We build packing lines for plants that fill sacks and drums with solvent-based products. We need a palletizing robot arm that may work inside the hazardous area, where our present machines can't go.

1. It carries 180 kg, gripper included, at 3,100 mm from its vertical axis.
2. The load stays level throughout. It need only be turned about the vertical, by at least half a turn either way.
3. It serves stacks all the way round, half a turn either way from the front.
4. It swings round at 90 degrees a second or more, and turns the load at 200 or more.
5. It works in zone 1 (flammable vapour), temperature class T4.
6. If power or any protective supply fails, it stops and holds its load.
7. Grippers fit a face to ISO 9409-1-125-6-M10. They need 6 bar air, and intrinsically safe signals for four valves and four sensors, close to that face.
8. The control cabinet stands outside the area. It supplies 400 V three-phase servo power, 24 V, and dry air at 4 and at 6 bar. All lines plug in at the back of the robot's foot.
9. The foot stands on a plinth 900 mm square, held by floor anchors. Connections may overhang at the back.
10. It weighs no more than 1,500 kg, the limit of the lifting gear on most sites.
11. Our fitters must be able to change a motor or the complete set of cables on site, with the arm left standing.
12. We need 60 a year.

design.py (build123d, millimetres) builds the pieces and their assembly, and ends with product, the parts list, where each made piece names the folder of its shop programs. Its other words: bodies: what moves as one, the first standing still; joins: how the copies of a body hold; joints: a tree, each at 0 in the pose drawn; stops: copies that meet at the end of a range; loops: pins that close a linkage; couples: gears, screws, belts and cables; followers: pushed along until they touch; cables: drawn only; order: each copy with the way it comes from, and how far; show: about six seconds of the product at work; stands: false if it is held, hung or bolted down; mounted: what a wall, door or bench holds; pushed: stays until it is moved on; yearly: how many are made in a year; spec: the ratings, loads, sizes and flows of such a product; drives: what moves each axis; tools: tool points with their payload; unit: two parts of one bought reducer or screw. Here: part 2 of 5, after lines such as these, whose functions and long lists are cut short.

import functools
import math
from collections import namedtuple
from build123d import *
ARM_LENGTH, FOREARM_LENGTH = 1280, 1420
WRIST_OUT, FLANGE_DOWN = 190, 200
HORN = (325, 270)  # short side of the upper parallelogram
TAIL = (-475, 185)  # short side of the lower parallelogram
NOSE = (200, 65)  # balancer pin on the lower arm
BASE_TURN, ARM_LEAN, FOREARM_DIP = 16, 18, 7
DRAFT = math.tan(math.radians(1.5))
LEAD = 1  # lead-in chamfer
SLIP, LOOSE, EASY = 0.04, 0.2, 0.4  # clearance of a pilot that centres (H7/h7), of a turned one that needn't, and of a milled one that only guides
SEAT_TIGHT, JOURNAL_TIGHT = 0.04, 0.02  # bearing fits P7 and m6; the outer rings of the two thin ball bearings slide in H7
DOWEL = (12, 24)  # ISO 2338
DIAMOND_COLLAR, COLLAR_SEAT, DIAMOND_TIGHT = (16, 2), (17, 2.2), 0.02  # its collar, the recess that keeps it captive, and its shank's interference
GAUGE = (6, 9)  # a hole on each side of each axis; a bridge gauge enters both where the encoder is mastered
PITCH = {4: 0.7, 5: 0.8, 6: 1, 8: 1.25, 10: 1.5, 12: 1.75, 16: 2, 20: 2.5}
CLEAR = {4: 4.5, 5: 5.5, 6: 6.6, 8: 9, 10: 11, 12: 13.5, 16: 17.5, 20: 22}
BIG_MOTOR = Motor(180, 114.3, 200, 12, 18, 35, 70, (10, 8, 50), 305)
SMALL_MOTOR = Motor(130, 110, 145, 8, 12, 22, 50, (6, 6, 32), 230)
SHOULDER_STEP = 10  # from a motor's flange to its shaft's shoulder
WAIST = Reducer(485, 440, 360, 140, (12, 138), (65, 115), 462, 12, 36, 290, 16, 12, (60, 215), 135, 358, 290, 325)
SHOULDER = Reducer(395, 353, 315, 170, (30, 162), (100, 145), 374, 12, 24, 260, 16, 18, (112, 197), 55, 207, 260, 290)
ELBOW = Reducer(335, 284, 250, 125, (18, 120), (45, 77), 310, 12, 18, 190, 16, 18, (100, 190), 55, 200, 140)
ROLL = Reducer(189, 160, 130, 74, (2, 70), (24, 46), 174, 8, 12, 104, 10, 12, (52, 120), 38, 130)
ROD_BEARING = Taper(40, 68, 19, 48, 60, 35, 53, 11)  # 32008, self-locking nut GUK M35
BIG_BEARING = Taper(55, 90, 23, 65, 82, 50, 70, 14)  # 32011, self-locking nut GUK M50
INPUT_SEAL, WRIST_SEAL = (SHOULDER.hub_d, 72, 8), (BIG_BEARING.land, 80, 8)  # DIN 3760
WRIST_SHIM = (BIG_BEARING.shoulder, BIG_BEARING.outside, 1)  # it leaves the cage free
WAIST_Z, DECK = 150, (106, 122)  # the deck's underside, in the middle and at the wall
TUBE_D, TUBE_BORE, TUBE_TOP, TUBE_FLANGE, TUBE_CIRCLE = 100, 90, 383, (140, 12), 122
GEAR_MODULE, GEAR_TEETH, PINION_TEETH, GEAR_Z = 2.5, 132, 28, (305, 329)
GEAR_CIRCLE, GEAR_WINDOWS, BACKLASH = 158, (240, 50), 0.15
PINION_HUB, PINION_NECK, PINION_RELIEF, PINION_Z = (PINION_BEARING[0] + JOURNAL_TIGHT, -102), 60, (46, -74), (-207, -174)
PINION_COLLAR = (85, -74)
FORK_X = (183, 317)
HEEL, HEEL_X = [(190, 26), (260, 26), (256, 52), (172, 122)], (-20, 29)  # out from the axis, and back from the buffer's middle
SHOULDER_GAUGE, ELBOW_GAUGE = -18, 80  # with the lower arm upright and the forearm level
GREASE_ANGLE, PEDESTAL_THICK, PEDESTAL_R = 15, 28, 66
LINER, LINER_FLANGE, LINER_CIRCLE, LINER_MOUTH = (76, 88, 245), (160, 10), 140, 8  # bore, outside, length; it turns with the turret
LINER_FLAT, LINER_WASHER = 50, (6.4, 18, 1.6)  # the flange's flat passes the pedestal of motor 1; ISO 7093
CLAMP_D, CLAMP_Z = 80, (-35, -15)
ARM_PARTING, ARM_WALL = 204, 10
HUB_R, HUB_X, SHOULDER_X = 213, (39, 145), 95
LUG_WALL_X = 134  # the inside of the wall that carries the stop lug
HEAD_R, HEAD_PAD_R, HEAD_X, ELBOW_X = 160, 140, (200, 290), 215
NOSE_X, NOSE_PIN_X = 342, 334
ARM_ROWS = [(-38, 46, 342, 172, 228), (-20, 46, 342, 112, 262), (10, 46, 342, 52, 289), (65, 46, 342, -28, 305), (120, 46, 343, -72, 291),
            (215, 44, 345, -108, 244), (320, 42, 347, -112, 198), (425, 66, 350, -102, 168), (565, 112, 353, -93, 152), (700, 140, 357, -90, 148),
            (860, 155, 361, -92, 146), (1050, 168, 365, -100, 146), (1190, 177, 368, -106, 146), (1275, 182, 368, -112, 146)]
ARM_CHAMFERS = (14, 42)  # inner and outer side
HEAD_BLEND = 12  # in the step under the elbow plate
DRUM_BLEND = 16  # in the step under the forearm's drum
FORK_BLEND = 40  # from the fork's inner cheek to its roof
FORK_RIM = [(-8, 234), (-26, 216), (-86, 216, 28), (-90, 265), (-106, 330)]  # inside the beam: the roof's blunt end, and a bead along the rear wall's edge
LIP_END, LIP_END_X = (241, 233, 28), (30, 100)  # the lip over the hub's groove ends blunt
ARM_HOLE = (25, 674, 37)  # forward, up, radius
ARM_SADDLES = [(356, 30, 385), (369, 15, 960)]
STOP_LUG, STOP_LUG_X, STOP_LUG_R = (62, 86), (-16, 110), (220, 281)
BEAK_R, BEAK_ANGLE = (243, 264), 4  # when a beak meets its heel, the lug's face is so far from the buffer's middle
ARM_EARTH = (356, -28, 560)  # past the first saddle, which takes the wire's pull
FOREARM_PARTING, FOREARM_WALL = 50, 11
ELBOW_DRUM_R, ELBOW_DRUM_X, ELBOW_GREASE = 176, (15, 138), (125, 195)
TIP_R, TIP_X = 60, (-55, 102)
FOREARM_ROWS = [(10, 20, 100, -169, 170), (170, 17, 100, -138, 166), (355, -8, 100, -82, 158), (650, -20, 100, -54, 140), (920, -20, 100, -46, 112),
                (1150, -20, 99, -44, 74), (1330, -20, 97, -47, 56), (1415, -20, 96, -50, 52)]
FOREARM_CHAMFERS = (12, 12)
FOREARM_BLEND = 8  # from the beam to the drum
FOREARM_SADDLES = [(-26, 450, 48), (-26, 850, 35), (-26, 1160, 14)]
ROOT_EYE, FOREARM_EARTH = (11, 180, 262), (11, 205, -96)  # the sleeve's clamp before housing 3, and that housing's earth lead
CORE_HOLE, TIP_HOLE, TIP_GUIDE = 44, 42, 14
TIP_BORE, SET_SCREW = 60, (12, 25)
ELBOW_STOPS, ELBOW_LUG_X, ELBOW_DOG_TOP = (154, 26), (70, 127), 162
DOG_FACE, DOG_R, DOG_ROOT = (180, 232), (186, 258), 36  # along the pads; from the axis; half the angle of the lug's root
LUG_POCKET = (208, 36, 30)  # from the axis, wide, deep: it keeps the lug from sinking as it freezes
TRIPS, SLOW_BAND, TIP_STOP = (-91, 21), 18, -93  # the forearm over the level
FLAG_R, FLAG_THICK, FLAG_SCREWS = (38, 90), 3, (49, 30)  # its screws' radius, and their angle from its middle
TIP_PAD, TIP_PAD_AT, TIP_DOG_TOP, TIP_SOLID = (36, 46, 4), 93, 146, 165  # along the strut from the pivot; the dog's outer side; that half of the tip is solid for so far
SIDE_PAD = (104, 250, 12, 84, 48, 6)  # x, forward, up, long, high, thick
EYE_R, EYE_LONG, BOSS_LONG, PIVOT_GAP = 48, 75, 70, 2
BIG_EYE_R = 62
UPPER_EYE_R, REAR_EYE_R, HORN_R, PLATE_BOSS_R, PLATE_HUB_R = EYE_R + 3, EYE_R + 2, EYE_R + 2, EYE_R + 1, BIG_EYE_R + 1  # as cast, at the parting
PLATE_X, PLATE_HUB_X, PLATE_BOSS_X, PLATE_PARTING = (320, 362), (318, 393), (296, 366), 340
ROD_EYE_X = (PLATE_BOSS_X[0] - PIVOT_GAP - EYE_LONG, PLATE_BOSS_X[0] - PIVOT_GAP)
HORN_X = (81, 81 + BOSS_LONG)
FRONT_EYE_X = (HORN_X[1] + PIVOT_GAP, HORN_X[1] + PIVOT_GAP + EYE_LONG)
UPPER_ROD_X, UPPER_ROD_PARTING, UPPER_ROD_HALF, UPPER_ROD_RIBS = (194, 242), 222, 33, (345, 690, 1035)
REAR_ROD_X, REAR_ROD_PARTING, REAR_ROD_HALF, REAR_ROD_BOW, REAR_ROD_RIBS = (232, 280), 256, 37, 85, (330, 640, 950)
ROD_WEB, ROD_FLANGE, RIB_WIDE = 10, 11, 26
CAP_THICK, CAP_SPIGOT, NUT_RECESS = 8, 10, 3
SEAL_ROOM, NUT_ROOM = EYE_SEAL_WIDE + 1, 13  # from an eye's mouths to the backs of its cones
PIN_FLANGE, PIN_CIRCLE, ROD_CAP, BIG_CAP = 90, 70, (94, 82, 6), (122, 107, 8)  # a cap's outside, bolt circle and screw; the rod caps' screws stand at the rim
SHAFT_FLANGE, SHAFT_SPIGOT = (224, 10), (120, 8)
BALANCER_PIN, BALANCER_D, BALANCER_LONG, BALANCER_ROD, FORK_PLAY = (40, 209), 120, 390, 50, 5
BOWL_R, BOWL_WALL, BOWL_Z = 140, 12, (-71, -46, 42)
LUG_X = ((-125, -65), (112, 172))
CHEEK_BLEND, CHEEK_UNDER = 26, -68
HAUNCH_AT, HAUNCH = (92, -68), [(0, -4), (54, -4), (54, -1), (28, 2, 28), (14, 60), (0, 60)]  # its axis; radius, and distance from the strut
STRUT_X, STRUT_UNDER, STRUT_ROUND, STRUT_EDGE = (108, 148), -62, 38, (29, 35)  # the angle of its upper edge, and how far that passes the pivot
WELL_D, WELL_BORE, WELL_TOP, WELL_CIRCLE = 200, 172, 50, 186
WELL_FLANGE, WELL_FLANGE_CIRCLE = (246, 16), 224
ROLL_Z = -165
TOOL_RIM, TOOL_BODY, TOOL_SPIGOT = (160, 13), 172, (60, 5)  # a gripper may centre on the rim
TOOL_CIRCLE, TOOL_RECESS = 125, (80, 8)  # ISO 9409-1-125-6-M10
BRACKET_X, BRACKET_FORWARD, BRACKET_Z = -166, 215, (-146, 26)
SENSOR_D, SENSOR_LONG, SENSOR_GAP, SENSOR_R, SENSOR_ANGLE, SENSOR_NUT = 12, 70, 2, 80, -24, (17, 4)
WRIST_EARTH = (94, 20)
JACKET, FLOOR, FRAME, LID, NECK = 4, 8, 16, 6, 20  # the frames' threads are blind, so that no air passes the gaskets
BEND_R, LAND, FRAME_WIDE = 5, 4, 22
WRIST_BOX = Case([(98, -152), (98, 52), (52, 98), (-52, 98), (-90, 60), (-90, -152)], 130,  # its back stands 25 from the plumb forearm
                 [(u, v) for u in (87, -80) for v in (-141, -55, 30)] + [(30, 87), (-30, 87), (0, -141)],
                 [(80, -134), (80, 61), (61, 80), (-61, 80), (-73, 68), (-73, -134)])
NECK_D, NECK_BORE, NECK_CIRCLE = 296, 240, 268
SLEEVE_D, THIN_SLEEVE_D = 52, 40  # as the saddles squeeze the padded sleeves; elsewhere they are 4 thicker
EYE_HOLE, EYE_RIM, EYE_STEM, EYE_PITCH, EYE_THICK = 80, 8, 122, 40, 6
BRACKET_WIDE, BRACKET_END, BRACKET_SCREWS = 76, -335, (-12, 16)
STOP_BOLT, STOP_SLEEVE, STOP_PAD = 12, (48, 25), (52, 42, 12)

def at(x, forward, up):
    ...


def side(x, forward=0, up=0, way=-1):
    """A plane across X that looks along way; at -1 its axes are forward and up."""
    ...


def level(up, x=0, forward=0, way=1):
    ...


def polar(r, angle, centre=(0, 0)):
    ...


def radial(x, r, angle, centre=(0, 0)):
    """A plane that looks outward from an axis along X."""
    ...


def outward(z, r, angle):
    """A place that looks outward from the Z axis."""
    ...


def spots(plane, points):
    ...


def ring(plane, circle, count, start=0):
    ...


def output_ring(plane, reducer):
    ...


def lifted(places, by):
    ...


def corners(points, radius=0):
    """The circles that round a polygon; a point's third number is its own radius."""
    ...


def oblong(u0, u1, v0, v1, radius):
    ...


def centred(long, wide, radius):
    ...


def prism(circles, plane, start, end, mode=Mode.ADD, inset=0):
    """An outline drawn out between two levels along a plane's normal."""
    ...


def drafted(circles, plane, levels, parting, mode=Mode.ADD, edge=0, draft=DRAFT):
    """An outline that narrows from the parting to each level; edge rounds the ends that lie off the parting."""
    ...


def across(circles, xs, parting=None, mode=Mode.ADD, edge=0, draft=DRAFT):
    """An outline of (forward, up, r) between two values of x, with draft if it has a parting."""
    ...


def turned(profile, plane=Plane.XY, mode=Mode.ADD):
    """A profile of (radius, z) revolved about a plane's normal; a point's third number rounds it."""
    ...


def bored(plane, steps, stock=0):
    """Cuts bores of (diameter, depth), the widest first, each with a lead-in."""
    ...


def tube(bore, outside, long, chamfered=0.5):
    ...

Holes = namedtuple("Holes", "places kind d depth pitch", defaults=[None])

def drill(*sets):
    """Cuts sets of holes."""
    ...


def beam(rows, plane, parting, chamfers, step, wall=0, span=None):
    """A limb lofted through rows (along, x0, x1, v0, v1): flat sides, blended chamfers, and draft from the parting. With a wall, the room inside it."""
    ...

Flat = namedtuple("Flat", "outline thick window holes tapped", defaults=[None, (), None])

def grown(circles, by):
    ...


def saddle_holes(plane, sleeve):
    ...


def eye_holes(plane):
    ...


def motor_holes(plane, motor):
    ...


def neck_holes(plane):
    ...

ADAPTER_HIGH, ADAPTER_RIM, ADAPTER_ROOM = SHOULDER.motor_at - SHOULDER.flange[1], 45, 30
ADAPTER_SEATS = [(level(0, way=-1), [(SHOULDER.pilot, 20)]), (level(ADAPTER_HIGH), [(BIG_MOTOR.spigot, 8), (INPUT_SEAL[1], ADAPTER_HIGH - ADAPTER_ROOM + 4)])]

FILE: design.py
ADAPTER_HOLES = {
    "case": Holes(ring(level(ADAPTER_RIM), SHOULDER.circle, SHOULDER.count, 7.5), "drill", CLEAR[12], ADAPTER_RIM + 1),
    "motor": Holes(motor_holes(level(ADAPTER_HIGH), BIG_MOTOR), "tap", 12, 20),
    "neck": Holes(neck_holes(level(ADAPTER_HIGH)), "tap", 8, 18),
    "fill way": Holes([outward(ADAPTER_ROOM, SHOULDER.outside / 2, GREASE_ANGLE)], "drill", 9, 48),
    "fill": Holes([outward(ADAPTER_ROOM, SHOULDER.outside / 2, GREASE_ANGLE)], "tap", 10, 14, 1),
}


def adapter_casting(stock=0):
    r = SHOULDER.outside / 2
    with BuildPart() as adapter:
        drafted([(0, 0, r)], Plane.XY, (-stock, ADAPTER_RIM + stock), ADAPTER_ROOM)
        turned([(0, ADAPTER_ROOM), (NECK_D / 2 + 18, ADAPTER_ROOM), (NECK_D / 2 + 18, ADAPTER_RIM + 3), (NECK_D / 2 + 4 - stock, ADAPTER_HIGH + stock), (0, ADAPTER_HIGH + stock)])
        turned([(0, -10), (164, -10), (162, ADAPTER_ROOM - 5), (157, ADAPTER_ROOM), (0, ADAPTER_ROOM)], mode=Mode.SUBTRACT)
    return adapter.part


def make_motor_flange():
    with BuildPart() as adapter:
        add(adapter_casting())
        for seat in ADAPTER_SEATS:
            bored(*seat)
        drill(*ADAPTER_HOLES.values())
    return adapter.part


# ================================================================ lower arm
E = (0, ARM_LENGTH)
HUB_SEAT = side(SHOULDER_X - 10), [(SHOULDER.output + EASY, 10)]
HEAD_SEAT = side(HEAD_X[0], *E), [(ELBOW.output + EASY, ELBOW_X - HEAD_X[0])]
SHAFT_SEAT = side(HEAD_X[1], *E, way=1), [(SHAFT_SPIGOT[0], SHAFT_SPIGOT[1] + 2)]
NOSE_PIVOT = side(NOSE_PIN_X, *NOSE, way=1)
BLOCK_UNDER, BLOCK_PAD_X = 83, 157
BLOCKS = [(-ARM_LEAN, 1), (140, -1)]  # angle and hand of the elbow's stop blocks
BLOCK, BLOCK_WEB = [(184, -BLOCK_UNDER), (230, -BLOCK_UNDER), (228, 12), (190, 13)], [(148, -76), (218, -78), (212, 4), (148, 30)]


def on_block(angle, hand, out, up, centre=E):
    return polar(hand * up, angle + 90, polar(out, angle, centre))


def block_outline(angle, hand, points):
    return corners([on_block(angle, hand, *point) for point in points][::hand], 6)


BLOCK_PADS = [Plane(at(BLOCK_PAD_X, *on_block(angle, hand, 207, DRAFT * (ARM_PARTING - BLOCK_PAD_X) - BLOCK_UNDER)),
                    x_dir=at(1, *polar(DRAFT, angle - 90 * hand)), z_dir=at(-DRAFT, *polar(1, angle - 90 * hand))) for angle, hand in BLOCKS]
PLATE_ROOM = corners([(220, 1225), (220, 1500), (-220, 1500), (-220, 1075), (-60, 1130, 60), (60, 1170, 60)], HEAD_BLEND + 8)
ARM_SADDLE_PLANES = [side(*saddle, way=1) for saddle in ARM_SADDLES]
ARM_HOLES = {
    "hub": Holes(output_ring(side(SHOULDER_X), SHOULDER), "tap", 16, 29),
    "head": Holes(output_ring(SHAFT_SEAT[0], ELBOW), "drill", CLEAR[16], HEAD_X[1] - ELBOW_X + 1),
    "dowels": Holes([*ring(side(SHOULDER_X), SHOULDER.dowel_circle, 1), *ring(side(ELBOW_X, *E), ELBOW.dowel_circle, 1)], "ream", DOWEL[0], DOWEL[1] / 2 + 1),
    "grease": Holes([side(HUB_X[1], *polar(80, a), way=1).location for a in (-70, -140)], "tap", 10, 20, 1),
    "nose seat": Holes([NOSE_PIVOT.offset(NOSE_X - NOSE_PIN_X).location], "spot", PIN_FLANGE + 8, NOSE_X - NOSE_PIN_X),
    "nose": Holes([NOSE_PIVOT.location], "ream", BALANCER_PIN[0], BALANCER_PIN[1] + 3),
    "nose screws": Holes(ring(NOSE_PIVOT, PIN_CIRCLE, 6), "tap", 8, 20),
    "window": Holes([radial(240, 122, 42, NOSE).location], "drill", 64, 66),
    "gauges": Holes([radial(HUB_X[0] + 16, HUB_R - 0.5, SHOULDER_GAUGE).location, radial(HEAD_X[0] + 36, HEAD_R - 0.5, ELBOW_GAUGE, E).location], "ream", *GAUGE),
    "earth": Holes([side(*ARM_EARTH, way=1).location], "tap", 8, 20),
    "saddles": Holes([p for plane in ARM_SADDLE_PLANES for p in saddle_holes(plane, SLEEVE_D)], "tap", 8, 20),
}


def arm_beam(wall=0, span=None):
    return beam([(up, x0, x1, -front, -rear) for up, x0, x1, rear, front in ARM_ROWS], level, ARM_PARTING, ARM_CHAMFERS, 42, wall, span)


def lug_end(angle, way):
    """One end of the stop lug, from its underside up: the face for the buffer, the beak that reaches over it, and the corner of the top."""
    buffer = angle + way * BEAK_ANGLE
    beak = [polar(HEEL[0][1], buffer + 90 * way, polar(r, buffer)) for r in BEAK_R]
    return [polar(STOP_LUG_R[0], angle), polar(BEAK_R[0], angle), *beak, polar(STOP_LUG_R[1], angle - way * BEAK_ANGLE)]


def arm_skin(stock=0):
    with BuildPart() as skin:
        add(arm_beam())
        # room for the elbow plate and for the forearm's drum
        across(PLATE_ROOM, (HEAD_X[1] - 4, 400), 400, Mode.SUBTRACT, HEAD_BLEND)
        across([(*E, ELBOW_DRUM_R + 4)], (100, ARM_PARTING), 100, Mode.SUBTRACT, DRUM_BLEND)
        across([(*E, HEAD_R)], (ARM_PARTING, HEAD_X[1] - 4), ARM_PARTING)
        across([(*E, HEAD_PAD_R)], (HEAD_X[0] - stock, ARM_PARTING), ARM_PARTING)
        across([(*E, SHAFT_FLANGE[0] / 2 + 6)], (HEAD_X[1] - 20, HEAD_X[1] + stock), ARM_PARTING)
        for block in BLOCKS:
            across(block_outline(*block, BLOCK), (ELBOW_LUG_X[1] + 3, ARM_PARTING + 3), ARM_PARTING)
            across(block_outline(*block, BLOCK_WEB), (ARM_PARTING - 16, ARM_PARTING + 32), ARM_PARTING)
        # hub with the stop lug
        turned([(HUB_R - 8, 30), (HUB_R - 6, -12), (HUB_R + 30, -52, 60), (HUB_R + 112, -78, 22), (HUB_R + 124, 30)], side(HUB_X[0]), Mode.SUBTRACT)
        across([LIP_END], LIP_END_X, mode=Mode.SUBTRACT)
        across([(0, 0, HUB_R + 3)], HUB_X, ARM_PARTING, edge=5)
        front, rear = STOP_LUG
        across(corners([*lug_end(front, -1), *lug_end(rear, 1)[::-1], polar(STOP_LUG_R[0], (front + rear) / 2)], 3), STOP_LUG_X, STOP_LUG_X[1], draft=DRAFT / 4)
        seat = HUB_X[0] + HUB_SEAT[1][0][1] - SHOULDER_X + stock
        turned([(0, 20), (199, 20), (195, -90, 8), (171, -90, 8), (169, seat), (101, seat), (99, -90, 8), (0, -90)], side(HUB_X[0]), Mode.SUBTRACT)
        turned([(0, 30), (52, 30), (50, -4), (52, -120), (0, -120)], side(HEAD_X[0], *E), Mode.SUBTRACT)
        for x, forward, up in ARM_SADDLES:
            across(oblong(forward - 62, forward + 62, up - 30, up + 30, 12), (x - 14, x), ARM_PARTING, draft=0.02)
        across([(*ARM_EARTH[1:], 14)], (ARM_EARTH[0] - 14, ARM_EARTH[0]), ARM_PARTING, draft=0.02)
    return skin.part


def arm_core():
    """The room in the beam, the fork for the balancer, and the windows that carry the core."""
    with BuildPart() as fork:
        across(corners([(-190, -90), (320, -90), (320, 8), (256, 8, 8), (252, 110, 45), (20, 205, 60), (-190, 275)]), (HUB_X[1] + 15, FORK_X[1]))
        fillet(fork.faces().sort_by(Axis.X)[0].edges().sort_by(Axis.Z)[-1], FORK_BLEND)
    with BuildPart() as core:
        add(arm_beam(ARM_WALL, (130, 1240)))
        across([(*E, HEAD_R - 13)], (ELBOW_X + 5, HEAD_X[1] - 8))
        # what stays metal: round the head's screws, toward drum, plate and hub, and over the fork
        across([(*E, SHAFT_FLANGE[0] / 2 + 4)], (100, 400), mode=Mode.SUBTRACT)
        across([(*E, ELBOW_DRUM_R + 16)], (100, ELBOW_X + 13), mode=Mode.SUBTRACT)
        across(grown(PLATE_ROOM, ARM_WALL + 2), (HEAD_X[1] - 14, 400), mode=Mode.SUBTRACT)
        across([(0, 0, HUB_R + 138)], (0, LUG_WALL_X), mode=Mode.SUBTRACT)
        across(corners([(-190, 0), (330, 0), (330, 235), (212, 215), (200, 150), (60, 232), *FORK_RIM, (-190, FORK_RIM[-1][1])], 10), (0, 400), mode=Mode.SUBTRACT)
        add(fork.part)
        across([(*NOSE, 34)], (HUB_X[1], FORK_X[0]), mode=Mode.SUBTRACT)
        across([(*ARM_HOLE[:2], ARM_HOLE[2] + 5)], (300, 410), 160)
        across([(*ARM_SADDLES[1][1:], 28)], (300, 410), 160)
        across([(92, 75, 22), (128, 152, 22), (-5, 140, 28)], (300, 410), 300)
    return core.part


def make_lower_arm():
    with BuildPart() as arm:
        add(arm_skin())
        add(arm_core(), mode=Mode.SUBTRACT)
        for seat in (HUB_SEAT, HEAD_SEAT, SHAFT_SEAT):
            bored(*seat)
        drill(*ARM_HOLES.values())
    return arm.part


# ================================================================ forearm
W = (FOREARM_LENGTH, 0)
CASE_3_SEAT = side(ELBOW_DRUM_X[1], way=1), [(ELBOW.pilot, 50)]
MOTOR_3_SEAT = side(ELBOW_DRUM_X[0]), [(BIG_MOTOR.spigot, 8), (INPUT_SEAL[1], 39)]
TIP_SEAT = side(TIP_X[1], *W, way=1)
ROOT_EYE_PLANE, FLAG_PLANE = side(*ROOT_EYE), side(TIP_X[0], *W)
FLAG_ANGLES = (SENSOR_ANGLE + SLOW_BAND - TRIPS[1], SENSOR_ANGLE - TRIPS[0])
FLAG_SPOTS = [polar(FLAG_SCREWS[0], sum(FLAG_ANGLES) / 2 + way * FLAG_SCREWS[1]) for way in (1, -1)]
FOREARM_SADDLE_PLANES = [Plane(at(*saddle), x_dir=(0, 0, 1), z_dir=(-1, 0, 0)) for saddle in FOREARM_SADDLES]
FOREARM_HOLES = {
    "case": Holes(ring(CASE_3_SEAT[0], ELBOW.circle, ELBOW.count, 10), "tap", 12, 28),
    "motor": Holes(motor_holes(MOTOR_3_SEAT[0], BIG_MOTOR), "tap", 12, 20),
    "neck": Holes(neck_holes(MOTOR_3_SEAT[0]), "tap", 8, 20),
    "tip": Holes([side(TIP_X[0], *W).location], "bore", TIP_BORE, TIP_X[1] - TIP_X[0] - TIP_GUIDE + 1),
    "tip guide": Holes([TIP_SEAT.location], "drill", TIP_BORE + 0.5, TIP_GUIDE),
    "set screw": Holes([radial(sum(TIP_X) / 2, TIP_R, 90, W).location], "tap", SET_SCREW[0], TIP_R - TIP_BORE / 2 + 5),
    "gauge": Holes([radial(ELBOW_DRUM_X[1] - 14, ELBOW_DRUM_R - 1.5, ELBOW_GAUGE).location], "ream", *GAUGE),
    "grease": Holes([radial(66, ELBOW_DRUM_R, a).location for a in ELBOW_GREASE], "tap", 10, 14, 1),
    "grease ways": Holes([radial(66, ELBOW_DRUM_R, a).location for a in ELBOW_GREASE], "drill", 8, 66),
    "flag": Holes(spots(FLAG_PLANE, FLAG_SPOTS), "tap", 4, 10),
    "eye": Holes(eye_holes(ROOT_EYE_PLANE), "tap", 8, 30),
    "earth": Holes([side(*FOREARM_EARTH).location], "tap", 8, 30),
    "saddles": Holes([p for plane in FOREARM_SADDLE_PLANES for p in saddle_holes(plane, THIN_SLEEVE_D)], "tap", 8, 30),
}


# The dog's two faces lie flat on the pads.
DOG_ANGLES = [angle + 90 - elbow for (angle, _), elbow in zip(BLOCKS, ELBOW_STOPS)]
DOG_MIDDLE, DOG_UNDER = sum(DOG_ANGLES) / 2 - 180, BLOCK_UNDER + STOP_PAD[2] - DRAFT * (ARM_PARTING - ELBOW_LUG_X[1])
DOG_FRONT, DOG_REAR = ([on_block(angle, hand, out, -DOG_UNDER, (0, 0)) for out in DOG_FACE] for angle, (_, hand) in zip(DOG_ANGLES, BLOCKS))
DOG_INNER, DOG_OUTER = ([polar(r, DOG_MIDDLE + way * half) for way in (1, -1)] for r, half in zip(DOG_R, (10, 11)))
ELBOW_DOG = corners([*DOG_INNER, *DOG_REAR, *DOG_OUTER[::-1], *DOG_FRONT[::-1]], 4)
ELBOW_LUG = [(*polar(150, DOG_MIDDLE - DOG_ROOT), 12), *grown(ELBOW_DOG[3:7], 4), (*polar(150, DOG_MIDDLE + DOG_ROOT), 12)]
LUG_HOLLOW = [(*polar(LUG_POCKET[0], DOG_MIDDLE + way * 4), LUG_POCKET[1] / 2) for way in (-1, 1)]


def on_strut(along, off=0, turn=0, centre=(0, 0)):
    """A point over the upper edge of the wrist's strut; with turn and centre, as the forearm sees it."""
    angle, aside = STRUT_EDGE
    return polar(aside + off, angle + turn + 90, polar(along, angle + turn, centre))


TIP_DOG = corners([on_strut(TIP_PAD_AT + way * TIP_PAD[1] / 2, TIP_PAD[2] + off, -TIP_STOP, W) for way, off in ((-1.1, 0), (1.1, 0), (1.1, 14), (0.3, 74), (-2, 74))], 4)


def forearm_beam(wall=0, span=None):
    return beam(FOREARM_ROWS, Plane.XZ.offset, FOREARM_PARTING, FOREARM_CHAMFERS, 70, wall, span)


def forearm_skin(stock=0):
    x, forward, up, long, high, _ = SIDE_PAD
    with BuildPart() as skin:
        add(forearm_beam())
        across([(0, 0, ELBOW_DRUM_R)], (0, ELBOW_DRUM_X[1] + stock), FOREARM_PARTING)
        fillet(skin.edges(Select.NEW), FOREARM_BLEND)
        across([(0, 0, ELBOW_DRUM_R + FOREARM_BLEND)], (0, ELBOW_DRUM_X[0] - stock), mode=Mode.SUBTRACT)  # the motor's face
        across([(*W, TIP_R)], (TIP_X[0] - stock, TIP_X[1] + stock), FOREARM_PARTING)
        across(ELBOW_LUG, ELBOW_LUG_X, ELBOW_LUG_X[0])
        across(ELBOW_DOG, (ELBOW_LUG_X[1] - 1, ELBOW_DOG_TOP), ELBOW_LUG_X[1] - 1)
        across(LUG_HOLLOW, (ELBOW_LUG_X[0] - 1, ELBOW_LUG_X[0] + LUG_POCKET[2]), ELBOW_LUG_X[0] - 1, Mode.SUBTRACT, edge=8)
        across(grown(TIP_DOG, DRAFT * (sum(STRUT_X) / 2 - FOREARM_PARTING) - 0.5), (FOREARM_PARTING, TIP_DOG_TOP), FOREARM_PARTING)
        for (face, *place), half in (((*ROOT_EYE[:2], ROOT_EYE[2] - EYE_STEM), EYE_PITCH / 2), (FOREARM_EARTH, 0)):
            across([(place[0] + way * half, place[1], 14) for way in ((-1, 1) if half else (0,))], (face, face + 22), face + 22)
        across(oblong(forward - long / 2 - 12, forward + long / 2 + 12, up - high / 2 - 12, up + high / 2 + 12, 12), (x - 12, x), FOREARM_PARTING)
        for x, forward, up in FOREARM_SADDLES:
            across(oblong(forward - 36, forward + 36, up - 56, up + 56, 12), (x, x + 18), x + 18)
        for x, way in zip(TIP_X, (-1, 1)):
            across([(*W, TIP_HOLE / 2)], (FOREARM_PARTING + 6 * way, x + 10 * way), FOREARM_PARTING, Mode.SUBTRACT, draft=-DRAFT)
        turned([(0, 10), (126, 10), (123, -79), (115, -87), (0, -87)], CASE_3_SEAT[0], Mode.SUBTRACT)
    return skin.part


def forearm_core():
    with BuildPart() as core:
        add(forearm_beam(FOREARM_WALL, (60, FOREARM_LENGTH)))
        for place, r, x in (((0, 0), ELBOW_DRUM_R - 24, TIP_X[0]), (W, TIP_R - 12, TIP_X[0]), (W, TIP_SOLID, FOREARM_PARTING - 8)):
            across([(*place, r)], (x, ELBOW_DRUM_X[1]), mode=Mode.SUBTRACT)
        for x, forward, up in FOREARM_SADDLES:
            across([(forward, up, CORE_HOLE / 2)], (x - 40, x + 40), x + 40)
    return core.part


def make_forearm():
    with BuildPart() as forearm:
        add(forearm_skin())
        add(forearm_core(), mode=Mode.SUBTRACT)
        bored(*CASE_3_SEAT)
        bored(*MOTOR_3_SEAT)
        drill(*FOREARM_HOLES.values())
    return forearm.part


# ================================================================ elbow plate and rods
def eye_seats(plane, bearing):
    """An eye's bores from its cap's side and from its seal's: the cups stand back to back on the shoulder between them."""
    d, far = bearing.outside - SEAT_TIGHT, Plane(plane.offset(-EYE_LONG).origin, x_dir=plane.x_dir, z_dir=-plane.z_dir)
    return [(plane, [(d, NUT_ROOM + bearing.wide), (bearing.shoulder, EYE_LONG - SEAL_ROOM - bearing.wide + 4)]), (far, [(d, SEAL_ROOM + bearing.wide)])]


def cap_holes(plane, cap):
    return Holes(ring(plane, cap[1], 6, 30), "tap", cap[2], 16)


PLATE_PIVOTS = [side(PLATE_BOSS_X[1], *place, way=1) for place in (HORN, TAIL)]
PLATE_HUB = side(PLATE_HUB_X[1], way=1)
PLATE_SEATS = [*eye_seats(PLATE_HUB, BIG_BEARING), *((plane, [(ROD_BEARING.land, BOSS_LONG + 4)]) for plane in PLATE_PIVOTS)]
PLATE_EYE = Plane(at(PLATE_X[1], 195, 315), x_dir=at(0, *polar(1, 200)), z_dir=(1, 0, 0))
PLATE_FIXTURE = Holes([side(PLATE_PARTING + 8, *p, way=1).location for p in ((150, 160), (-40, 128), (-300, 166))], "drill", 8.5, 18)  # holes that hold the casting on the table
PLATE_HOLES = {
    "cap": cap_holes(PLATE_HUB, BIG_CAP),
    "pins": Holes([p for plane in PLATE_PIVOTS for p in ring(plane, PIN_CIRCLE, 6)], "tap", 8, 16),
    "eye": Holes(eye_holes(PLATE_EYE), "tap", 8, 18),
}

def plate_casting(stock=0):
    outline = [(0, 0, BIG_EYE_R - 4), (*HORN, EYE_R - 4), (-70, 672, -500), (*TAIL, EYE_R - 4), (-200, -20, -130)]
    hollow = [(22, 92, 20), (178, 174, 14), (-70, 672, -512), (-385, 172, 14), (-200, -20, -142)]
    window = [(48, 103, 12), (106, 135, 9), (30, 128, 12)]
    with BuildPart() as plate:
        across(outline, PLATE_X, PLATE_PARTING, edge=5)
        across(hollow, (PLATE_PARTING + 8, PLATE_X[1] + 1), PLATE_X[1] + 1, Mode.SUBTRACT, edge=4, draft=2 * DRAFT)
        across(hollow, (PLATE_X[0] - 1, PLATE_PARTING - 8), PLATE_X[0] - 1, Mode.SUBTRACT, edge=4, draft=2 * DRAFT)
        across(window, (PLATE_PARTING - 10, PLATE_PARTING + 10), PLATE_PARTING, Mode.SUBTRACT, draft=-2 * DRAFT)
        across([(0, 0, PLATE_HUB_R)], (PLATE_HUB_X[0] - stock, PLATE_HUB_X[1] + stock), PLATE_PARTING)
        across([(0, 0, BIG_BEARING.shoulder / 2 - 5)], (PLATE_HUB_X[0] - 10, PLATE_PARTING - 1), PLATE_PARTING, Mode.SUBTRACT, draft=-2 * DRAFT)
        for place in (HORN, TAIL):
            across([(*place, PLATE_BOSS_R)], (PLATE_BOSS_X[0] - stock, PLATE_BOSS_X[1] + stock), PLATE_PARTING)
    return plate.part


def make_elbow_plate():
    with BuildPart() as plate:
        add(plate_casting())
        for seat in PLATE_SEATS:
            bored(*seat)
        drill(*PLATE_HOLES.values(), PLATE_FIXTURE)
    return plate.part


def rod_pockets(stations, outline, xs):
    """Pockets on both sides of a rod's web, between its ribs."""
    middle = sum(xs) / 2
    for start, end in zip(stations, stations[1:]):
        pocket = outline(start + RIB_WIDE / 2, end - RIB_WIDE / 2)
        across(pocket, (xs[0] - 1, middle - ROD_WEB / 2), xs[0] - 1, Mode.SUBTRACT, edge=4, draft=2 * DRAFT)
        across(pocket, (middle + ROD_WEB / 2, xs[1] + 1), xs[1] + 1, Mode.SUBTRACT, edge=4, draft=2 * DRAFT)


UPPER_ROD_CAPS = [side(ROD_EYE_X[0]), side(FRONT_EYE_X[1], *W, way=1)]
UPPER_ROD_SEATS = [seat for plane in UPPER_ROD_CAPS for seat in eye_seats(plane, ROD_BEARING)]
UPPER_ROD_BOSSES = Holes([side(UPPER_ROD_X[1], rib, way=1).location for rib in (70, *UPPER_ROD_RIBS, FOREARM_LENGTH - 70)], "drill", 8.5, 52)


def upper_rod_casting(stock=0):
    half = UPPER_ROD_HALF - ROD_FLANGE
    with BuildPart() as rod:
        across(oblong(0, FOREARM_LENGTH, -UPPER_ROD_HALF, UPPER_ROD_HALF, 10), UPPER_ROD_X, UPPER_ROD_PARTING, edge=4)
        rod_pockets((70, *UPPER_ROD_RIBS, FOREARM_LENGTH - 70), lambda a, b: oblong(a, b, -half, half, 14), UPPER_ROD_X)
        across([(*W, EYE_R + 6)], (FRONT_EYE_X[1], UPPER_ROD_X[1] + 1), UPPER_ROD_PARTING, Mode.SUBTRACT, draft=-DRAFT)
        across([(0, 0, EYE_R + 6)], (UPPER_ROD_X[0] - 1, ROD_EYE_X[0]), UPPER_ROD_PARTING, Mode.SUBTRACT, draft=-DRAFT)
        across([(0, 0, UPPER_EYE_R)], (ROD_EYE_X[0] - stock, ROD_EYE_X[1] + stock), UPPER_ROD_PARTING)
        across([(*W, UPPER_EYE_R)], (FRONT_EYE_X[0] - stock, FRONT_EYE_X[1] + stock), UPPER_ROD_PARTING)
    return rod.part


def make_upper_rod():
    with BuildPart() as rod:
        add(upper_rod_casting())
        for seat in UPPER_ROD_SEATS:
            bored(*seat)
        drill(UPPER_ROD_BOSSES, *(cap_holes(plane, ROD_CAP) for plane in UPPER_ROD_CAPS))
    return rod.part


BOW_R = (ARM_LENGTH ** 2 / 4 + REAR_ROD_BOW ** 2) / (2 * REAR_ROD_BOW)
BOW_CENTRE = (BOW_R - REAR_ROD_BOW, ARM_LENGTH / 2)


def on_bow(up, off=0):
    """A point of the rear rod's middle line, or off it toward the rear."""
    return polar(BOW_R + off, 180 - math.degrees(math.asin((up - ARM_LENGTH / 2) / BOW_R)), BOW_CENTRE)


def bowed(start, end, half, r):
    """The outline of a stretch of the rear rod."""
    return [(*on_bow(start + r, half - r), r), (*on_bow(start + r, r - half), r), (*BOW_CENTRE, half - BOW_R + 0.01),
            (*on_bow(end - r, r - half), r), (*on_bow(end - r, half - r), r), (*BOW_CENTRE, BOW_R + half - 0.01)]


REAR_ROD_CAPS = [side(ROD_EYE_X[1], way=1), side(ROD_EYE_X[0], *E)]
REAR_ROD_SEATS = [seat for plane in REAR_ROD_CAPS for seat in eye_seats(plane, ROD_BEARING)]
REAR_ROD_BOSSES = Holes([side(REAR_ROD_X[1], *on_bow(rib), way=1).location for rib in (75, *REAR_ROD_RIBS, ARM_LENGTH - 75)], "drill", 8.5, 52)


def rear_rod_casting(stock=0):
    with BuildPart() as rod:
        across(bowed(0, ARM_LENGTH, REAR_ROD_HALF, 10), REAR_ROD_X, REAR_ROD_PARTING, edge=4)
        rod_pockets((75, *REAR_ROD_RIBS, ARM_LENGTH - 75), lambda a, b: bowed(a, b, REAR_ROD_HALF - ROD_FLANGE, 14), REAR_ROD_X)
        for place in ((0, 0), E):
            across([(*place, REAR_EYE_R)], (ROD_EYE_X[0] - stock, ROD_EYE_X[1] + stock), REAR_ROD_PARTING)
    return rod.part


def make_rear_rod():
    with BuildPart() as rod:
        add(rear_rod_casting())
        for seat in REAR_ROD_SEATS:
            bored(*seat)
        drill(REAR_ROD_BOSSES, *(cap_holes(plane, ROD_CAP) for plane in REAR_ROD_CAPS))
    return rod.part


# ================================================================ wrist body
WRIST_CAPS = [side(LUG_X[0][0]), side(LUG_X[1][1], way=1)]
HORN_PIVOT = side(HORN_X[0], *HORN)
WELL_SEAT = level(BOWL_Z[0], 0, WRIST_OUT, way=-1), [(WELL_D, BOWL_Z[1] - BOWL_Z[0] + 4)]
BRACKET_PAD = Plane(at(BRACKET_X, BRACKET_FORWARD, BRACKET_SCREWS[0]), x_dir=(0, 1, 0), z_dir=(-1, 0, 0))
WRIST_BOX_PLANE = Plane(at(0, WRIST_OUT, WELL_TOP), x_dir=(0, -1, 0), z_dir=(0, 0, 1))
TOOL_PAD, TOOL_GROOVE = side(STRUT_X[1] + 6, 135, -36, way=1), (48, 4)
CHEEK_X = (LUG_X[0][0] + 6, LUG_X[0][1] - 18)
STRUT_PAD = Plane(at(sum(STRUT_X) / 2, *on_strut(TIP_PAD_AT)), x_dir=(1, 0, 0), z_dir=at(0, *polar(1, STRUT_EDGE[0] + 90)))
SENSOR_SPOTS = [polar(SENSOR_R, SENSOR_ANGLE + k * SLOW_BAND) for k in (0, 1)]
WRIST_CUP = CAP_SPIGOT + WRIST_SHIM[2]  # the shims are chosen to set the preload
WRIST_BEARING_DEEP = WRIST_CUP + BIG_BEARING.wide + 2
WELL_PINS = ring(WELL_SEAT[0], WELL_FLANGE_CIRCLE, 2, 90)
WRIST_HOLES = {
    "well": Holes(ring(WELL_SEAT[0], WELL_FLANGE_CIRCLE, 8, 22.5), "tap", 8, 28),
    "collar": Holes(WELL_PINS[1:], "spot", *COLLAR_SEAT),
    "dowels": Holes([WELL_PINS[0], *lifted(WELL_PINS[1:], -COLLAR_SEAT[1])], "ream", DOWEL[0], BOWL_Z[1] - BOWL_Z[0] + 2),
    "cap seats": Holes([plane.offset(3).location for plane in WRIST_CAPS], "spot", 2 * BIG_EYE_R + 4, 3),
    "bearings": Holes([plane.location for plane in WRIST_CAPS], "bore", BIG_BEARING.outside - SEAT_TIGHT, WRIST_BEARING_DEEP),
    "seals": Holes([plane.offset(-WRIST_BEARING_DEEP).location for plane in WRIST_CAPS], "ream", WRIST_SEAL[1], LUG_X[1][1] - LUG_X[1][0] - WRIST_BEARING_DEEP + 4),
    "caps": Holes([p for plane in WRIST_CAPS for p in cap_holes(plane, BIG_CAP).places], "tap", BIG_CAP[2], 16),
    "horn seat": Holes([HORN_PIVOT.offset(3).location], "spot", 2 * EYE_R + 6, 3),
    "horn": Holes([HORN_PIVOT.location], "bore", ROD_BEARING.land, BOSS_LONG + 4),
    "horn screws": Holes(ring(HORN_PIVOT, PIN_CIRCLE, 6), "tap", 8, 16),
    "bracket": Holes(spots(BRACKET_PAD, [(way * BRACKET_SCREWS[1], 0) for way in (1, -1)]), "tap", 8, 19),
    "tool pad": Holes(spots(TOOL_PAD, [(u, v) for u in (-40, 40) for v in (-14, 14)]) + [TOOL_PAD.offset(-TOOL_GROOVE[1]).location], "tap", 8, 16),
    "sensors": Holes(spots(side(CHEEK_X[0]), SENSOR_SPOTS), "tap", SENSOR_D, CHEEK_X[1] - CHEEK_X[0] + 3, 1),
    "earth": Holes([side(CHEEK_X[0], *WRIST_EARTH).location], "tap", 8, 14),
}


def wrist_casting(stock=0):
    axis, rim, flag_r, flag_x = level(0, 0, WRIST_OUT), BOWL_Z[2], FLAG_R[1] + 4, TIP_X[0] + 4
    with BuildPart() as shield:
        turned([(BOWL_R - BOWL_WALL, rim - 5), (BOWL_R, rim - 5), (BOWL_R, 240), (BOWL_R - BOWL_WALL, 240)], axis)
        prism(corners([(-136, rim - 10), (160, rim - 10), (160, 240), (HORN_X[0] + 4, 240), (HORN_X[0] + 12, 152, 40), (-92, 52, 60), (-136, rim - 4)]), Plane.XZ, WRIST_OUT + 20, 400, Mode.INTERSECT)
        across(corners([(236, rim - 4), (262, rim - 4), (282, 160), (325, 228), (290, 246), (236, 176)], 4), (HORN_X[0] + 10, STRUT_X[0] + 2))  # rib behind it
        prism(grown(corners(WRIST_BOX.corners, BEND_R + JACKET), LAND + 2), WRIST_BOX_PLANE, -2, 220, Mode.SUBTRACT)
    with BuildPart() as strut:
        across(corners([(0, STRUT_UNDER, 0), (246, STRUT_UNDER, 0), (278, 160, 200), (362, 255, 0), (300, 295, 0), (*on_strut(248), 300), (*on_strut(30), 0)]), STRUT_X)
        outer = strut.edges().group_by(Axis.X)[-1]
        fillet([edge for edge in outer if -edge.center().Y > WRIST_OUT + edge.center().Z / 3 and edge.center().Z < HORN[1]], STRUT_ROUND)
    with BuildPart() as haunch:
        turned(HAUNCH, side(STRUT_X[0], *HAUNCH_AT))
        split(bisect_by=level(STRUT_UNDER))
    with BuildPart() as wrist:
        turned([(0, BOWL_Z[0] - stock), (BOWL_R - 6 - stock, BOWL_Z[0] - stock), (BOWL_R - 3, BOWL_Z[0] + 3), (BOWL_R, BOWL_Z[0] + 10), (BOWL_R, rim), (0, rim)], axis)
        add(shield.part)
        add(strut.part)
        across(corners([(0, -58), (60, CHEEK_UNDER, 100), (WRIST_OUT - 30, CHEEK_UNDER), (WRIST_OUT - 30, rim - 6), (0, 40)]), (CHEEK_X[0], flag_x))
        turned([(0, CHEEK_X[1]), (flag_r, CHEEK_X[1], CHEEK_BLEND), (flag_r, flag_x, 4), (0, flag_x)], side(0, way=1), Mode.SUBTRACT)  # room for the flag
        across([(0, 0, BIG_EYE_R)], (LUG_X[0][0] - 2, LUG_X[0][1]))
        across([(0, 0, BIG_EYE_R)], (LUG_X[1][0], LUG_X[1][1] + 2))
        across([(*HORN, HORN_R)], (HORN_X[0] - 2, HORN_X[1] + stock))
        across(oblong(80, 190, -60, -12, 6), (STRUT_X[1] - 5, TOOL_PAD.origin.X))
        prism(centred(TOOL_GROOVE[0], 52, 0), TOOL_PAD, -TOOL_GROOVE[1], 1, Mode.SUBTRACT)
        across(oblong(BRACKET_FORWARD - 30, BRACKET_FORWARD + 30, -30, 6, 8), (BRACKET_X, -BOWL_R + 8))
        # the bowl, the way for the forearm, the window through the strut, and room for the sensors
        turned([(0, BOWL_Z[1]), (BOWL_R - BOWL_WALL - 6, BOWL_Z[1]), (BOWL_R - BOWL_WALL, BOWL_Z[1] + 6), (BOWL_R - BOWL_WALL, rim + 6), (0, rim + 6)], axis, Mode.SUBTRACT)
        across(corners([(0, -90), (58, -90), (70, BOWL_Z[1] + 2), (130, BOWL_Z[1] + 2), (130, 60), (0, 60)]), (LUG_X[0][1] + 2, STRUT_X[0]), mode=Mode.SUBTRACT)
        add(haunch.part)
        across(corners([(62, -6), (196, -6), (196, 92)], 7), (STRUT_X[0] - 3, STRUT_X[1] + 2), mode=Mode.SUBTRACT)
        across([(*spot, SENSOR_D - 3) for spot in SENSOR_SPOTS], (CHEEK_X[1], TIP_X[0]), mode=Mode.SUBTRACT)
        across([(*HORN, 19)], (HORN_X[0] - 5, HORN_X[0] + 36), mode=Mode.SUBTRACT)
        bored(*WELL_SEAT, stock)
    return wrist.part


def make_wrist_body():
    with BuildPart() as wrist:
        add(wrist_casting())
        drill(*WRIST_HOLES.values())
    return wrist.part


# ================================================================ turned pieces; z looks out of the face that each is screwed to
def solid_of(profile, *holes):
    with BuildPart() as piece:
        turned(profile)
        if holes:
            drill(*holes)
    return piece.part


def flange_edge(d, thick):
    return [(0, thick), (d / 2 - LEAD, thick), (d / 2, thick - LEAD), (d / 2, 0.5), (d / 2 - 0.5, 0)]


# Along a pivot: the eye's inner mouth, the shaft's shoulder, and the face of the locknut that sets the preload.
Stack = namedtuple("Stack", "mouth shoulder nut")
ROD_STACK, ELBOW_STACK = (Stack(mouth, mouth + SEAL_ROOM, mouth + EYE_LONG - NUT_ROOM) for mouth in (BOSS_LONG + PIVOT_GAP, PLATE_HUB_X[0] - HEAD_X[1]))
THREAD_PITCH = 1.5


def journal(bearing, stack):
    """(radius, distance) of a shaft from its seal land to its end: bearing seat, thread relief and locknut thread."""
    _, shoulder, nut = stack
    land, seat, thread, end = (bearing.land - SLIP / 2) / 2, (bearing.bore + JOURNAL_TIGHT) / 2, bearing.thread / 2, nut + bearing.nut_wide + 1
    return [(land, shoulder - LEAD), (land - LEAD, shoulder), (seat, shoulder), (seat, nut - 4.5), (seat - 0.5, nut - 4), (thread - 1.2, nut - 4), (thread - 1.2, nut - 1), (thread, nut - 1),
            (thread, end - 1.5), (thread - 1.5, end), (0, end)]


PIN_SCREWS = Holes(ring(level(CAP_THICK), PIN_CIRCLE, 6), "drill", CLEAR[8], CAP_THICK + 1)
ROD_PIN = [*flange_edge(PIN_FLANGE, CAP_THICK), (journal(ROD_BEARING, ROD_STACK)[0][0], 0), *((r, -s) for r, s in journal(ROD_BEARING, ROD_STACK))]
BALANCER_PIN_PROFILE = [*flange_edge(PIN_FLANGE, CAP_THICK), *(((BALANCER_PIN[0] - SLIP) / 2 - c, z) for c, z in ((0, 0), (0, 2 - BALANCER_PIN[1]), (1, -BALANCER_PIN[1]))), (0, -BALANCER_PIN[1])]
SHAFT_SCREWS = Holes(output_ring(level(SHAFT_FLANGE[1]), ELBOW), "drill", CLEAR[16], SHAFT_FLANGE[1] + 1)
ELBOW_SHAFT = [*journal(BIG_BEARING, ELBOW_STACK)[::-1], (journal(BIG_BEARING, ELBOW_STACK)[0][0], 25), (42, 22), (62, SHAFT_FLANGE[1]), *flange_edge(*SHAFT_FLANGE)[1:],
               *(((SHAFT_SPIGOT[0] - LOOSE) / 2 - c, z) for c, z in ((0, 0), (0, LEAD - SHAFT_SPIGOT[1]), (LEAD, -SHAFT_SPIGOT[1]))), (0, -SHAFT_SPIGOT[1])]


def cap_profile(cap, bearing, recess=0):
    r, inner = (bearing.outside - SEAT_TIGHT - SLIP) / 2, bearing.shoulder / 2
    return [*flange_edge(cap[0], CAP_THICK), (r, 0), (r, 0.5 - CAP_SPIGOT), (r - 0.5, -CAP_SPIGOT), (inner, -CAP_SPIGOT), (inner, recess), (0, recess)]


ROD_CAP_PROFILE, BIG_CAP_PROFILE = cap_profile(ROD_CAP, ROD_BEARING), cap_profile(BIG_CAP, BIG_BEARING, NUT_RECESS)
CAP_GREASE = Holes([level(CAP_THICK).location], "tap", 10, CAP_THICK + 3, 1)


def cap_screws(cap):
    return Holes(ring(level(CAP_THICK), cap[1], 6, 30), "drill", CLEAR[cap[2]], CAP_THICK + 1)


WRIST_SPACER_LONG = LUG_X[1][1] - WRIST_CUP - BIG_BEARING.wide - TIP_X[1]
WRIST_SPACER = tube(BIG_BEARING.bore + 0.1, BIG_BEARING.land, WRIST_SPACER_LONG)
WRIST_SHAFT_LONG = LUG_X[1][1] - LUG_X[0][0] - 2 * WRIST_CUP
# The shaft slides through the forearm's tip. Its collar lies between the spacers, and a set screw in the collar's groove keeps it from turning.
WRIST_COLLAR, WRIST_GROOVE = WRIST_SPACER_LONG + BIG_BEARING.wide + 0.2, (TIP_BORE - 2, 20)
HALF_SHAFT = [((BIG_BEARING.bore - 2) / 2, 0), ((BIG_BEARING.bore + JOURNAL_TIGHT) / 2, 2), ((BIG_BEARING.bore + JOURNAL_TIGHT) / 2, WRIST_COLLAR), ((TIP_BORE - SLIP / 2) / 2 - LEAD, WRIST_COLLAR),
              ((TIP_BORE - SLIP / 2) / 2, WRIST_COLLAR + LEAD), ((TIP_BORE - SLIP / 2) / 2, (WRIST_SHAFT_LONG - WRIST_GROOVE[1]) / 2 - 3), (WRIST_GROOVE[0] / 2, (WRIST_SHAFT_LONG - WRIST_GROOVE[1]) / 2)]
WRIST_SHAFT = [(0, 0), *HALF_SHAFT, *((r, WRIST_SHAFT_LONG - z) for r, z in HALF_SHAFT[::-1]), (0, WRIST_SHAFT_LONG)]
PULLER_HOLES = Holes([level(0, way=-1).location, level(WRIST_SHAFT_LONG).location], "tap", 12, 24)  # they draw the cones on, and the shaft out

TUBE_LONG = TUBE_TOP - WAIST_Z + TUBE_FLANGE[1]
CABLE_TUBE = [(TUBE_BORE / 2 + 1.5, 0), ((TUBE_FLANGE[0] - LOOSE) / 2 - LEAD, 0), ((TUBE_FLANGE[0] - LOOSE) / 2, LEAD), ((TUBE_FLANGE[0] - LOOSE) / 2, TUBE_FLANGE[1] - LEAD),
              ((TUBE_FLANGE[0] - LOOSE) / 2 - LEAD, TUBE_FLANGE[1]), (TUBE_D / 2, TUBE_FLANGE[1]), (TUBE_D / 2, TUBE_LONG - 3), (TUBE_D / 2 - 1.5, TUBE_LONG),
              (TUBE_BORE / 2 + 1.5, TUBE_LONG), (TUBE_BORE / 2, TUBE_LONG - 1.5), (TUBE_BORE / 2, 1.5)]
TUBE_SCREWS = Holes(ring(level(TUBE_FLANGE[1]), TUBE_CIRCLE, 4, 45), "drill", CLEAR[6], TUBE_FLANGE[1] + 1)
TUBE_LINER = [(LINER[0] / 2 + 3, -LINER[2]), (LINER[1] / 2 - LEAD, -LINER[2]), (LINER[1] / 2, LEAD - LINER[2]), (LINER[1] / 2, 0), *flange_edge(*LINER_FLANGE)[:0:-1],
              (CLAMP_D / 2, LINER_FLANGE[1], LINER_MOUTH), (CLAMP_D / 2, CLAMP_Z[0]), (LINER[0] / 2, CLAMP_Z[0]), (LINER[0] / 2, 3 - LINER[2])]
LINER_SCREWS = Holes(ring(level(LINER_FLANGE[1]), LINER_CIRCLE, 3, 60), "drill", CLEAR[6], LINER_FLANGE[1] + 1)


CASE_4_Z, MOTOR_4_Z = ROLL_Z + ROLL.flange[1], ROLL_Z + ROLL.motor_at
WELL_FOOT = BOWL_Z[0] - WELL_FLANGE[1]
ROLL_SEAL = (ROLL.hub_d, 52, 7)
GEAR_HOUSING = [(ROLL.pilot / 2 + LEAD, CASE_4_Z), (ROLL.outside / 2, CASE_4_Z), (ROLL.outside / 2 + 0.5, CASE_4_Z + 0.5), (ROLL.outside / 2 + 0.5, WELL_FOOT), (WELL_FLANGE[0] / 2 - 6, WELL_FOOT),
                (WELL_FLANGE[0] / 2, WELL_FOOT + 6), (WELL_FLANGE[0] / 2, BOWL_Z[0]), ((WELL_D - LOOSE) / 2, BOWL_Z[0]), ((WELL_D - LOOSE) / 2, BOWL_Z[1]), (WELL_D / 2 - 1, BOWL_Z[1] + 3),
                (WELL_D / 2 - 1, WELL_TOP - 0.5), (WELL_D / 2 - 1.5, WELL_TOP), (WELL_BORE / 2 + LEAD, WELL_TOP), (WELL_BORE / 2, WELL_TOP - LEAD), (WELL_BORE / 2, MOTOR_4_Z),
                (SMALL_MOTOR.spigot / 2 + LEAD, MOTOR_4_Z), (SMALL_MOTOR.spigot / 2, MOTOR_4_Z - LEAD), (SMALL_MOTOR.spigot / 2, MOTOR_4_Z - 7), (ROLL_SEAL[1] / 2 + LEAD, MOTOR_4_Z - 7),
                (ROLL_SEAL[1] / 2, MOTOR_4_Z - 7 - LEAD), (ROLL_SEAL[1] / 2, CASE_4_Z + 34), (ROLL.pilot / 2, CASE_4_Z + 34), (ROLL.pilot / 2, CASE_4_Z + LEAD)]
GEAR_HOUSING_HOLES = {
    "case": Holes(ring(level(CASE_4_Z, way=-1), ROLL.circle, ROLL.count, 15), "tap", 8, 22),
    "heads": Holes(ring(level(WELL_FOOT, way=-1), WELL_FLANGE_CIRCLE, 8, 22.5), "spot", 15, 8),
    "flange": Holes(ring(level(WELL_FOOT + 8, way=-1), WELL_FLANGE_CIRCLE, 8, 22.5), "drill", CLEAR[8], WELL_FLANGE[1] - 7),
    "dowels": Holes(ring(level(BOWL_Z[0]), WELL_FLANGE_CIRCLE, 2, 90), "ream", DOWEL[0] + 0.02, WELL_FLANGE[1] + 2),
    "motor": Holes(motor_holes(level(MOTOR_4_Z), SMALL_MOTOR), "tap", 8, 22),
    "box": Holes(ring(level(WELL_TOP), WELL_CIRCLE, 4, 45), "tap", 6, 14),
    "grease": Holes([outward(WELL_FOOT - 6, ROLL.outside / 2 + 0.5, angle) for angle in (60, 180)], "tap", 10, 18, 1),
    "gauge": Holes([outward(CASE_4_Z + 12, ROLL.outside / 2 + 0.5, -90)], "ream", *GAUGE),
}

TOOL_THICK = FLANGE_DOWN + ROLL_Z
TOOL_FLANGE = [(0, TOOL_RECESS[1]), (TOOL_RECESS[0] / 2, TOOL_RECESS[1]), (TOOL_RECESS[0] / 2, LEAD), (TOOL_RECESS[0] / 2 + LEAD, 0), (TOOL_RIM[0] / 2 - LEAD, 0), (TOOL_RIM[0] / 2, LEAD),
               (TOOL_RIM[0] / 2, TOOL_RIM[1] - LEAD), (TOOL_BODY / 2, TOOL_RIM[1] + 2), (TOOL_BODY / 2, TOOL_THICK - LEAD), (TOOL_BODY / 2 - LEAD, TOOL_THICK),
               *(((TOOL_SPIGOT[0] - SLIP) / 2 - c, TOOL_THICK + z) for c, z in ((0, 0), (0, TOOL_SPIGOT[1] - LEAD), (LEAD, TOOL_SPIGOT[1]))), (0, TOOL_THICK + TOOL_SPIGOT[1])]
TOOL_HOLES = {
    "heads": Holes(output_ring(level(0, way=-1), ROLL), "spot", 17.5, 12),
    "screws": Holes(output_ring(level(12, way=-1), ROLL), "drill", CLEAR[10], TOOL_THICK - 11),
    "tool cores": Holes(ring(level(0, way=-1), TOOL_CIRCLE, 6), "drill", 10 - PITCH[10], TOOL_THICK + 1),
    "tool": Holes(ring(level(0, way=-1), TOOL_CIRCLE, 6), "tap", 10, 18),
    "dowel": Holes(ring(level(0, way=-1), TOOL_CIRCLE, 1, 30), "ream", 10, 14),
    "gauge": Holes([outward(TOOL_THICK - 12, TOOL_BODY / 2, -90)], "ream", *GAUGE),
}

PINION_WASHER = tube(CLEAR[12], PINION_RELIEF[0] - 2, 6)


def make_rod_pin():
    return solid_of(ROD_PIN, PIN_SCREWS)


def make_balancer_pin():
    return solid_of(BALANCER_PIN_PROFILE, PIN_SCREWS)


def make_elbow_shaft():
    return solid_of(ELBOW_SHAFT, SHAFT_SCREWS)


def make_wrist_shaft():
    return solid_of(WRIST_SHAFT, PULLER_HOLES)


def make_rod_cap():
    return solid_of(ROD_CAP_PROFILE, cap_screws(ROD_CAP), CAP_GREASE)


def make_big_cap():
    return solid_of(BIG_CAP_PROFILE, cap_screws(BIG_CAP))


def make_wrist_spacer():
    return solid_of(WRIST_SPACER)


def make_cable_tube():
    return solid_of(CABLE_TUBE, TUBE_SCREWS)


def make_tube_liner():
    with BuildPart() as liner:
        turned(TUBE_LINER)
        prism(oblong(LINER_FLAT, LINER_FLANGE[0], -LINER_FLANGE[0], LINER_FLANGE[0], 0), Plane.XY, 0, LINER_FLANGE[1], Mode.SUBTRACT)
        drill(LINER_SCREWS)
    return liner.part


def make_gear_housing():
    return solid_of(GEAR_HOUSING, *GEAR_HOUSING_HOLES.values())


def make_tool_flange():
    return solid_of(TOOL_FLANGE, *TOOL_HOLES.values())


def make_pinion_washer():
    return solid_of(PINION_WASHER)


# ================================================================ the waist's spur stage
def tip_radius(teeth):
    return GEAR_MODULE * (teeth / 2 + 1)


def toothed(teeth):
    """Involute outline, 20 degrees, with a tooth on +X."""
    pressure, pitch = math.radians(20), GEAR_MODULE * teeth / 2
    base, root, tip = pitch * math.cos(pressure), pitch - 1.25 * GEAR_MODULE, tip_radius(teeth)

    def half(r):
        roll = math.acos(min(base / r, 1))
        return math.degrees((math.pi * GEAR_MODULE / 2 - BACKLASH) / (2 * pitch) + math.tan(pressure) - pressure - math.tan(roll) + roll)

    edges, flank = [], [root, (root + tip) / 2, tip]
    for k in range(teeth):
        middle, following = 360 * k / teeth, 360 * (k + 1) / teeth
        rise, fall = [polar(r, middle - half(r)) for r in flank], [polar(r, middle + half(r)) for r in flank[::-1]]
        edges += [Edge.make_three_point_arc(*rise), Edge.make_line(rise[-1], fall[0]), Edge.make_three_point_arc(*fall), Edge.make_line(fall[-1], polar(root, following - half(root)))]
    return Face(Wire(edges))


GEAR_WIDE = GEAR_Z[1] - GEAR_Z[0]
GEAR_SCREWS = Holes(ring(level(GEAR_WIDE), GEAR_CIRCLE, 6, 30), "drill", CLEAR[8], GEAR_WIDE + 1)
GEAR_BORE = level(GEAR_WIDE), [(WAIST.hub_d, GEAR_WIDE + 2)]
PINION = [(BIG_MOTOR.shaft / 2 + LEAD, -SHOULDER_STEP), (PINION_COLLAR[0] / 2 - LEAD, -SHOULDER_STEP), (PINION_COLLAR[0] / 2, -SHOULDER_STEP - LEAD), (PINION_COLLAR[0] / 2, PINION_COLLAR[1]),
          (PINION_HUB[0] / 2, PINION_COLLAR[1]), (PINION_HUB[0] / 2, PINION_HUB[1] + 3),
          (PINION_HUB[0] / 2 - 1.5, PINION_HUB[1]), (PINION_NECK / 2, PINION_HUB[1] - 16), (PINION_NECK / 2, PINION_Z[1] + 15), (tip_radius(PINION_TEETH) - 6, PINION_Z[1]), (tip_radius(PINION_TEETH), PINION_Z[1]),
          (tip_radius(PINION_TEETH), PINION_Z[0]), (PINION_RELIEF[0] / 2 + LEAD, PINION_Z[0]), (PINION_RELIEF[0] / 2, PINION_Z[0] + LEAD), (PINION_RELIEF[0] / 2, PINION_RELIEF[1]),
          (BIG_MOTOR.shaft / 2, PINION_RELIEF[1]), (BIG_MOTOR.shaft / 2, -SHOULDER_STEP - LEAD)]


def keyway_top(motor):
    """DIN 6885 hub keyway, from the axis."""
    return motor.shaft / 2 + 0.4 * motor.key[1] + 0.2


def keyway(motor, start, end):
    prism(oblong(0, keyway_top(motor), -motor.key[0] / 2, motor.key[0] / 2, 0), Plane.XY, start, end, Mode.SUBTRACT)


def make_centre_gear():
    with BuildPart() as gear:
        extrude(toothed(GEAR_TEETH), GEAR_WIDE, dir=(0, 0, 1))
        bored(*GEAR_BORE)
        drill(GEAR_SCREWS, Holes(ring(level(GEAR_WIDE), GEAR_WINDOWS[0], 6), "spot", GEAR_WINDOWS[1], GEAR_WIDE + 1))
    return gear.part


def make_pinion():
    with BuildPart() as pinion:
        turned(PINION)
        prism([(0, 0, tip_radius(PINION_TEETH) + 2)], Plane.XY, PINION_Z[0], PINION_Z[1], Mode.SUBTRACT)
        extrude(Plane.XY.offset(PINION_Z[0]) * toothed(PINION_TEETH), PINION_Z[1] - PINION_Z[0], dir=(0, 0, 1))
        bored(level(PINION_Z[0], way=-1), [(PINION_RELIEF[0], PINION_RELIEF[1] - PINION_Z[0])])
        keyway(BIG_MOTOR, PINION_RELIEF[1], 0)
    return pinion.part


# ================================================================ pressurized housings and the connector box; z from the floor's seat toward the lid
def plate_outline(case):
    return grown(corners(case.corners, BEND_R + JACKET), LAND)


def lid_window(case):
    return corners(case.window, 6) if case.window else grown(corners(case.corners, FRAME_WIDE - LAND + 6), LAND - FRAME_WIDE)


def holes_at(points, d):
    return [(u, v, d) for u, v in points]


def circle_of(circle, count, start):
    return [polar(circle / 2, start + 360 * k / count) for k in range(count)]


def square(pitch):
    return [(a * pitch / 2, b * pitch / 2) for a in (1, -1) for b in (1, -1)]


def frame_of(case):
    return Flat(plate_outline(case), FRAME, lid_window(case), tapped=Holes(spots(level(FRAME), case.spots), "tap", 6, 10))
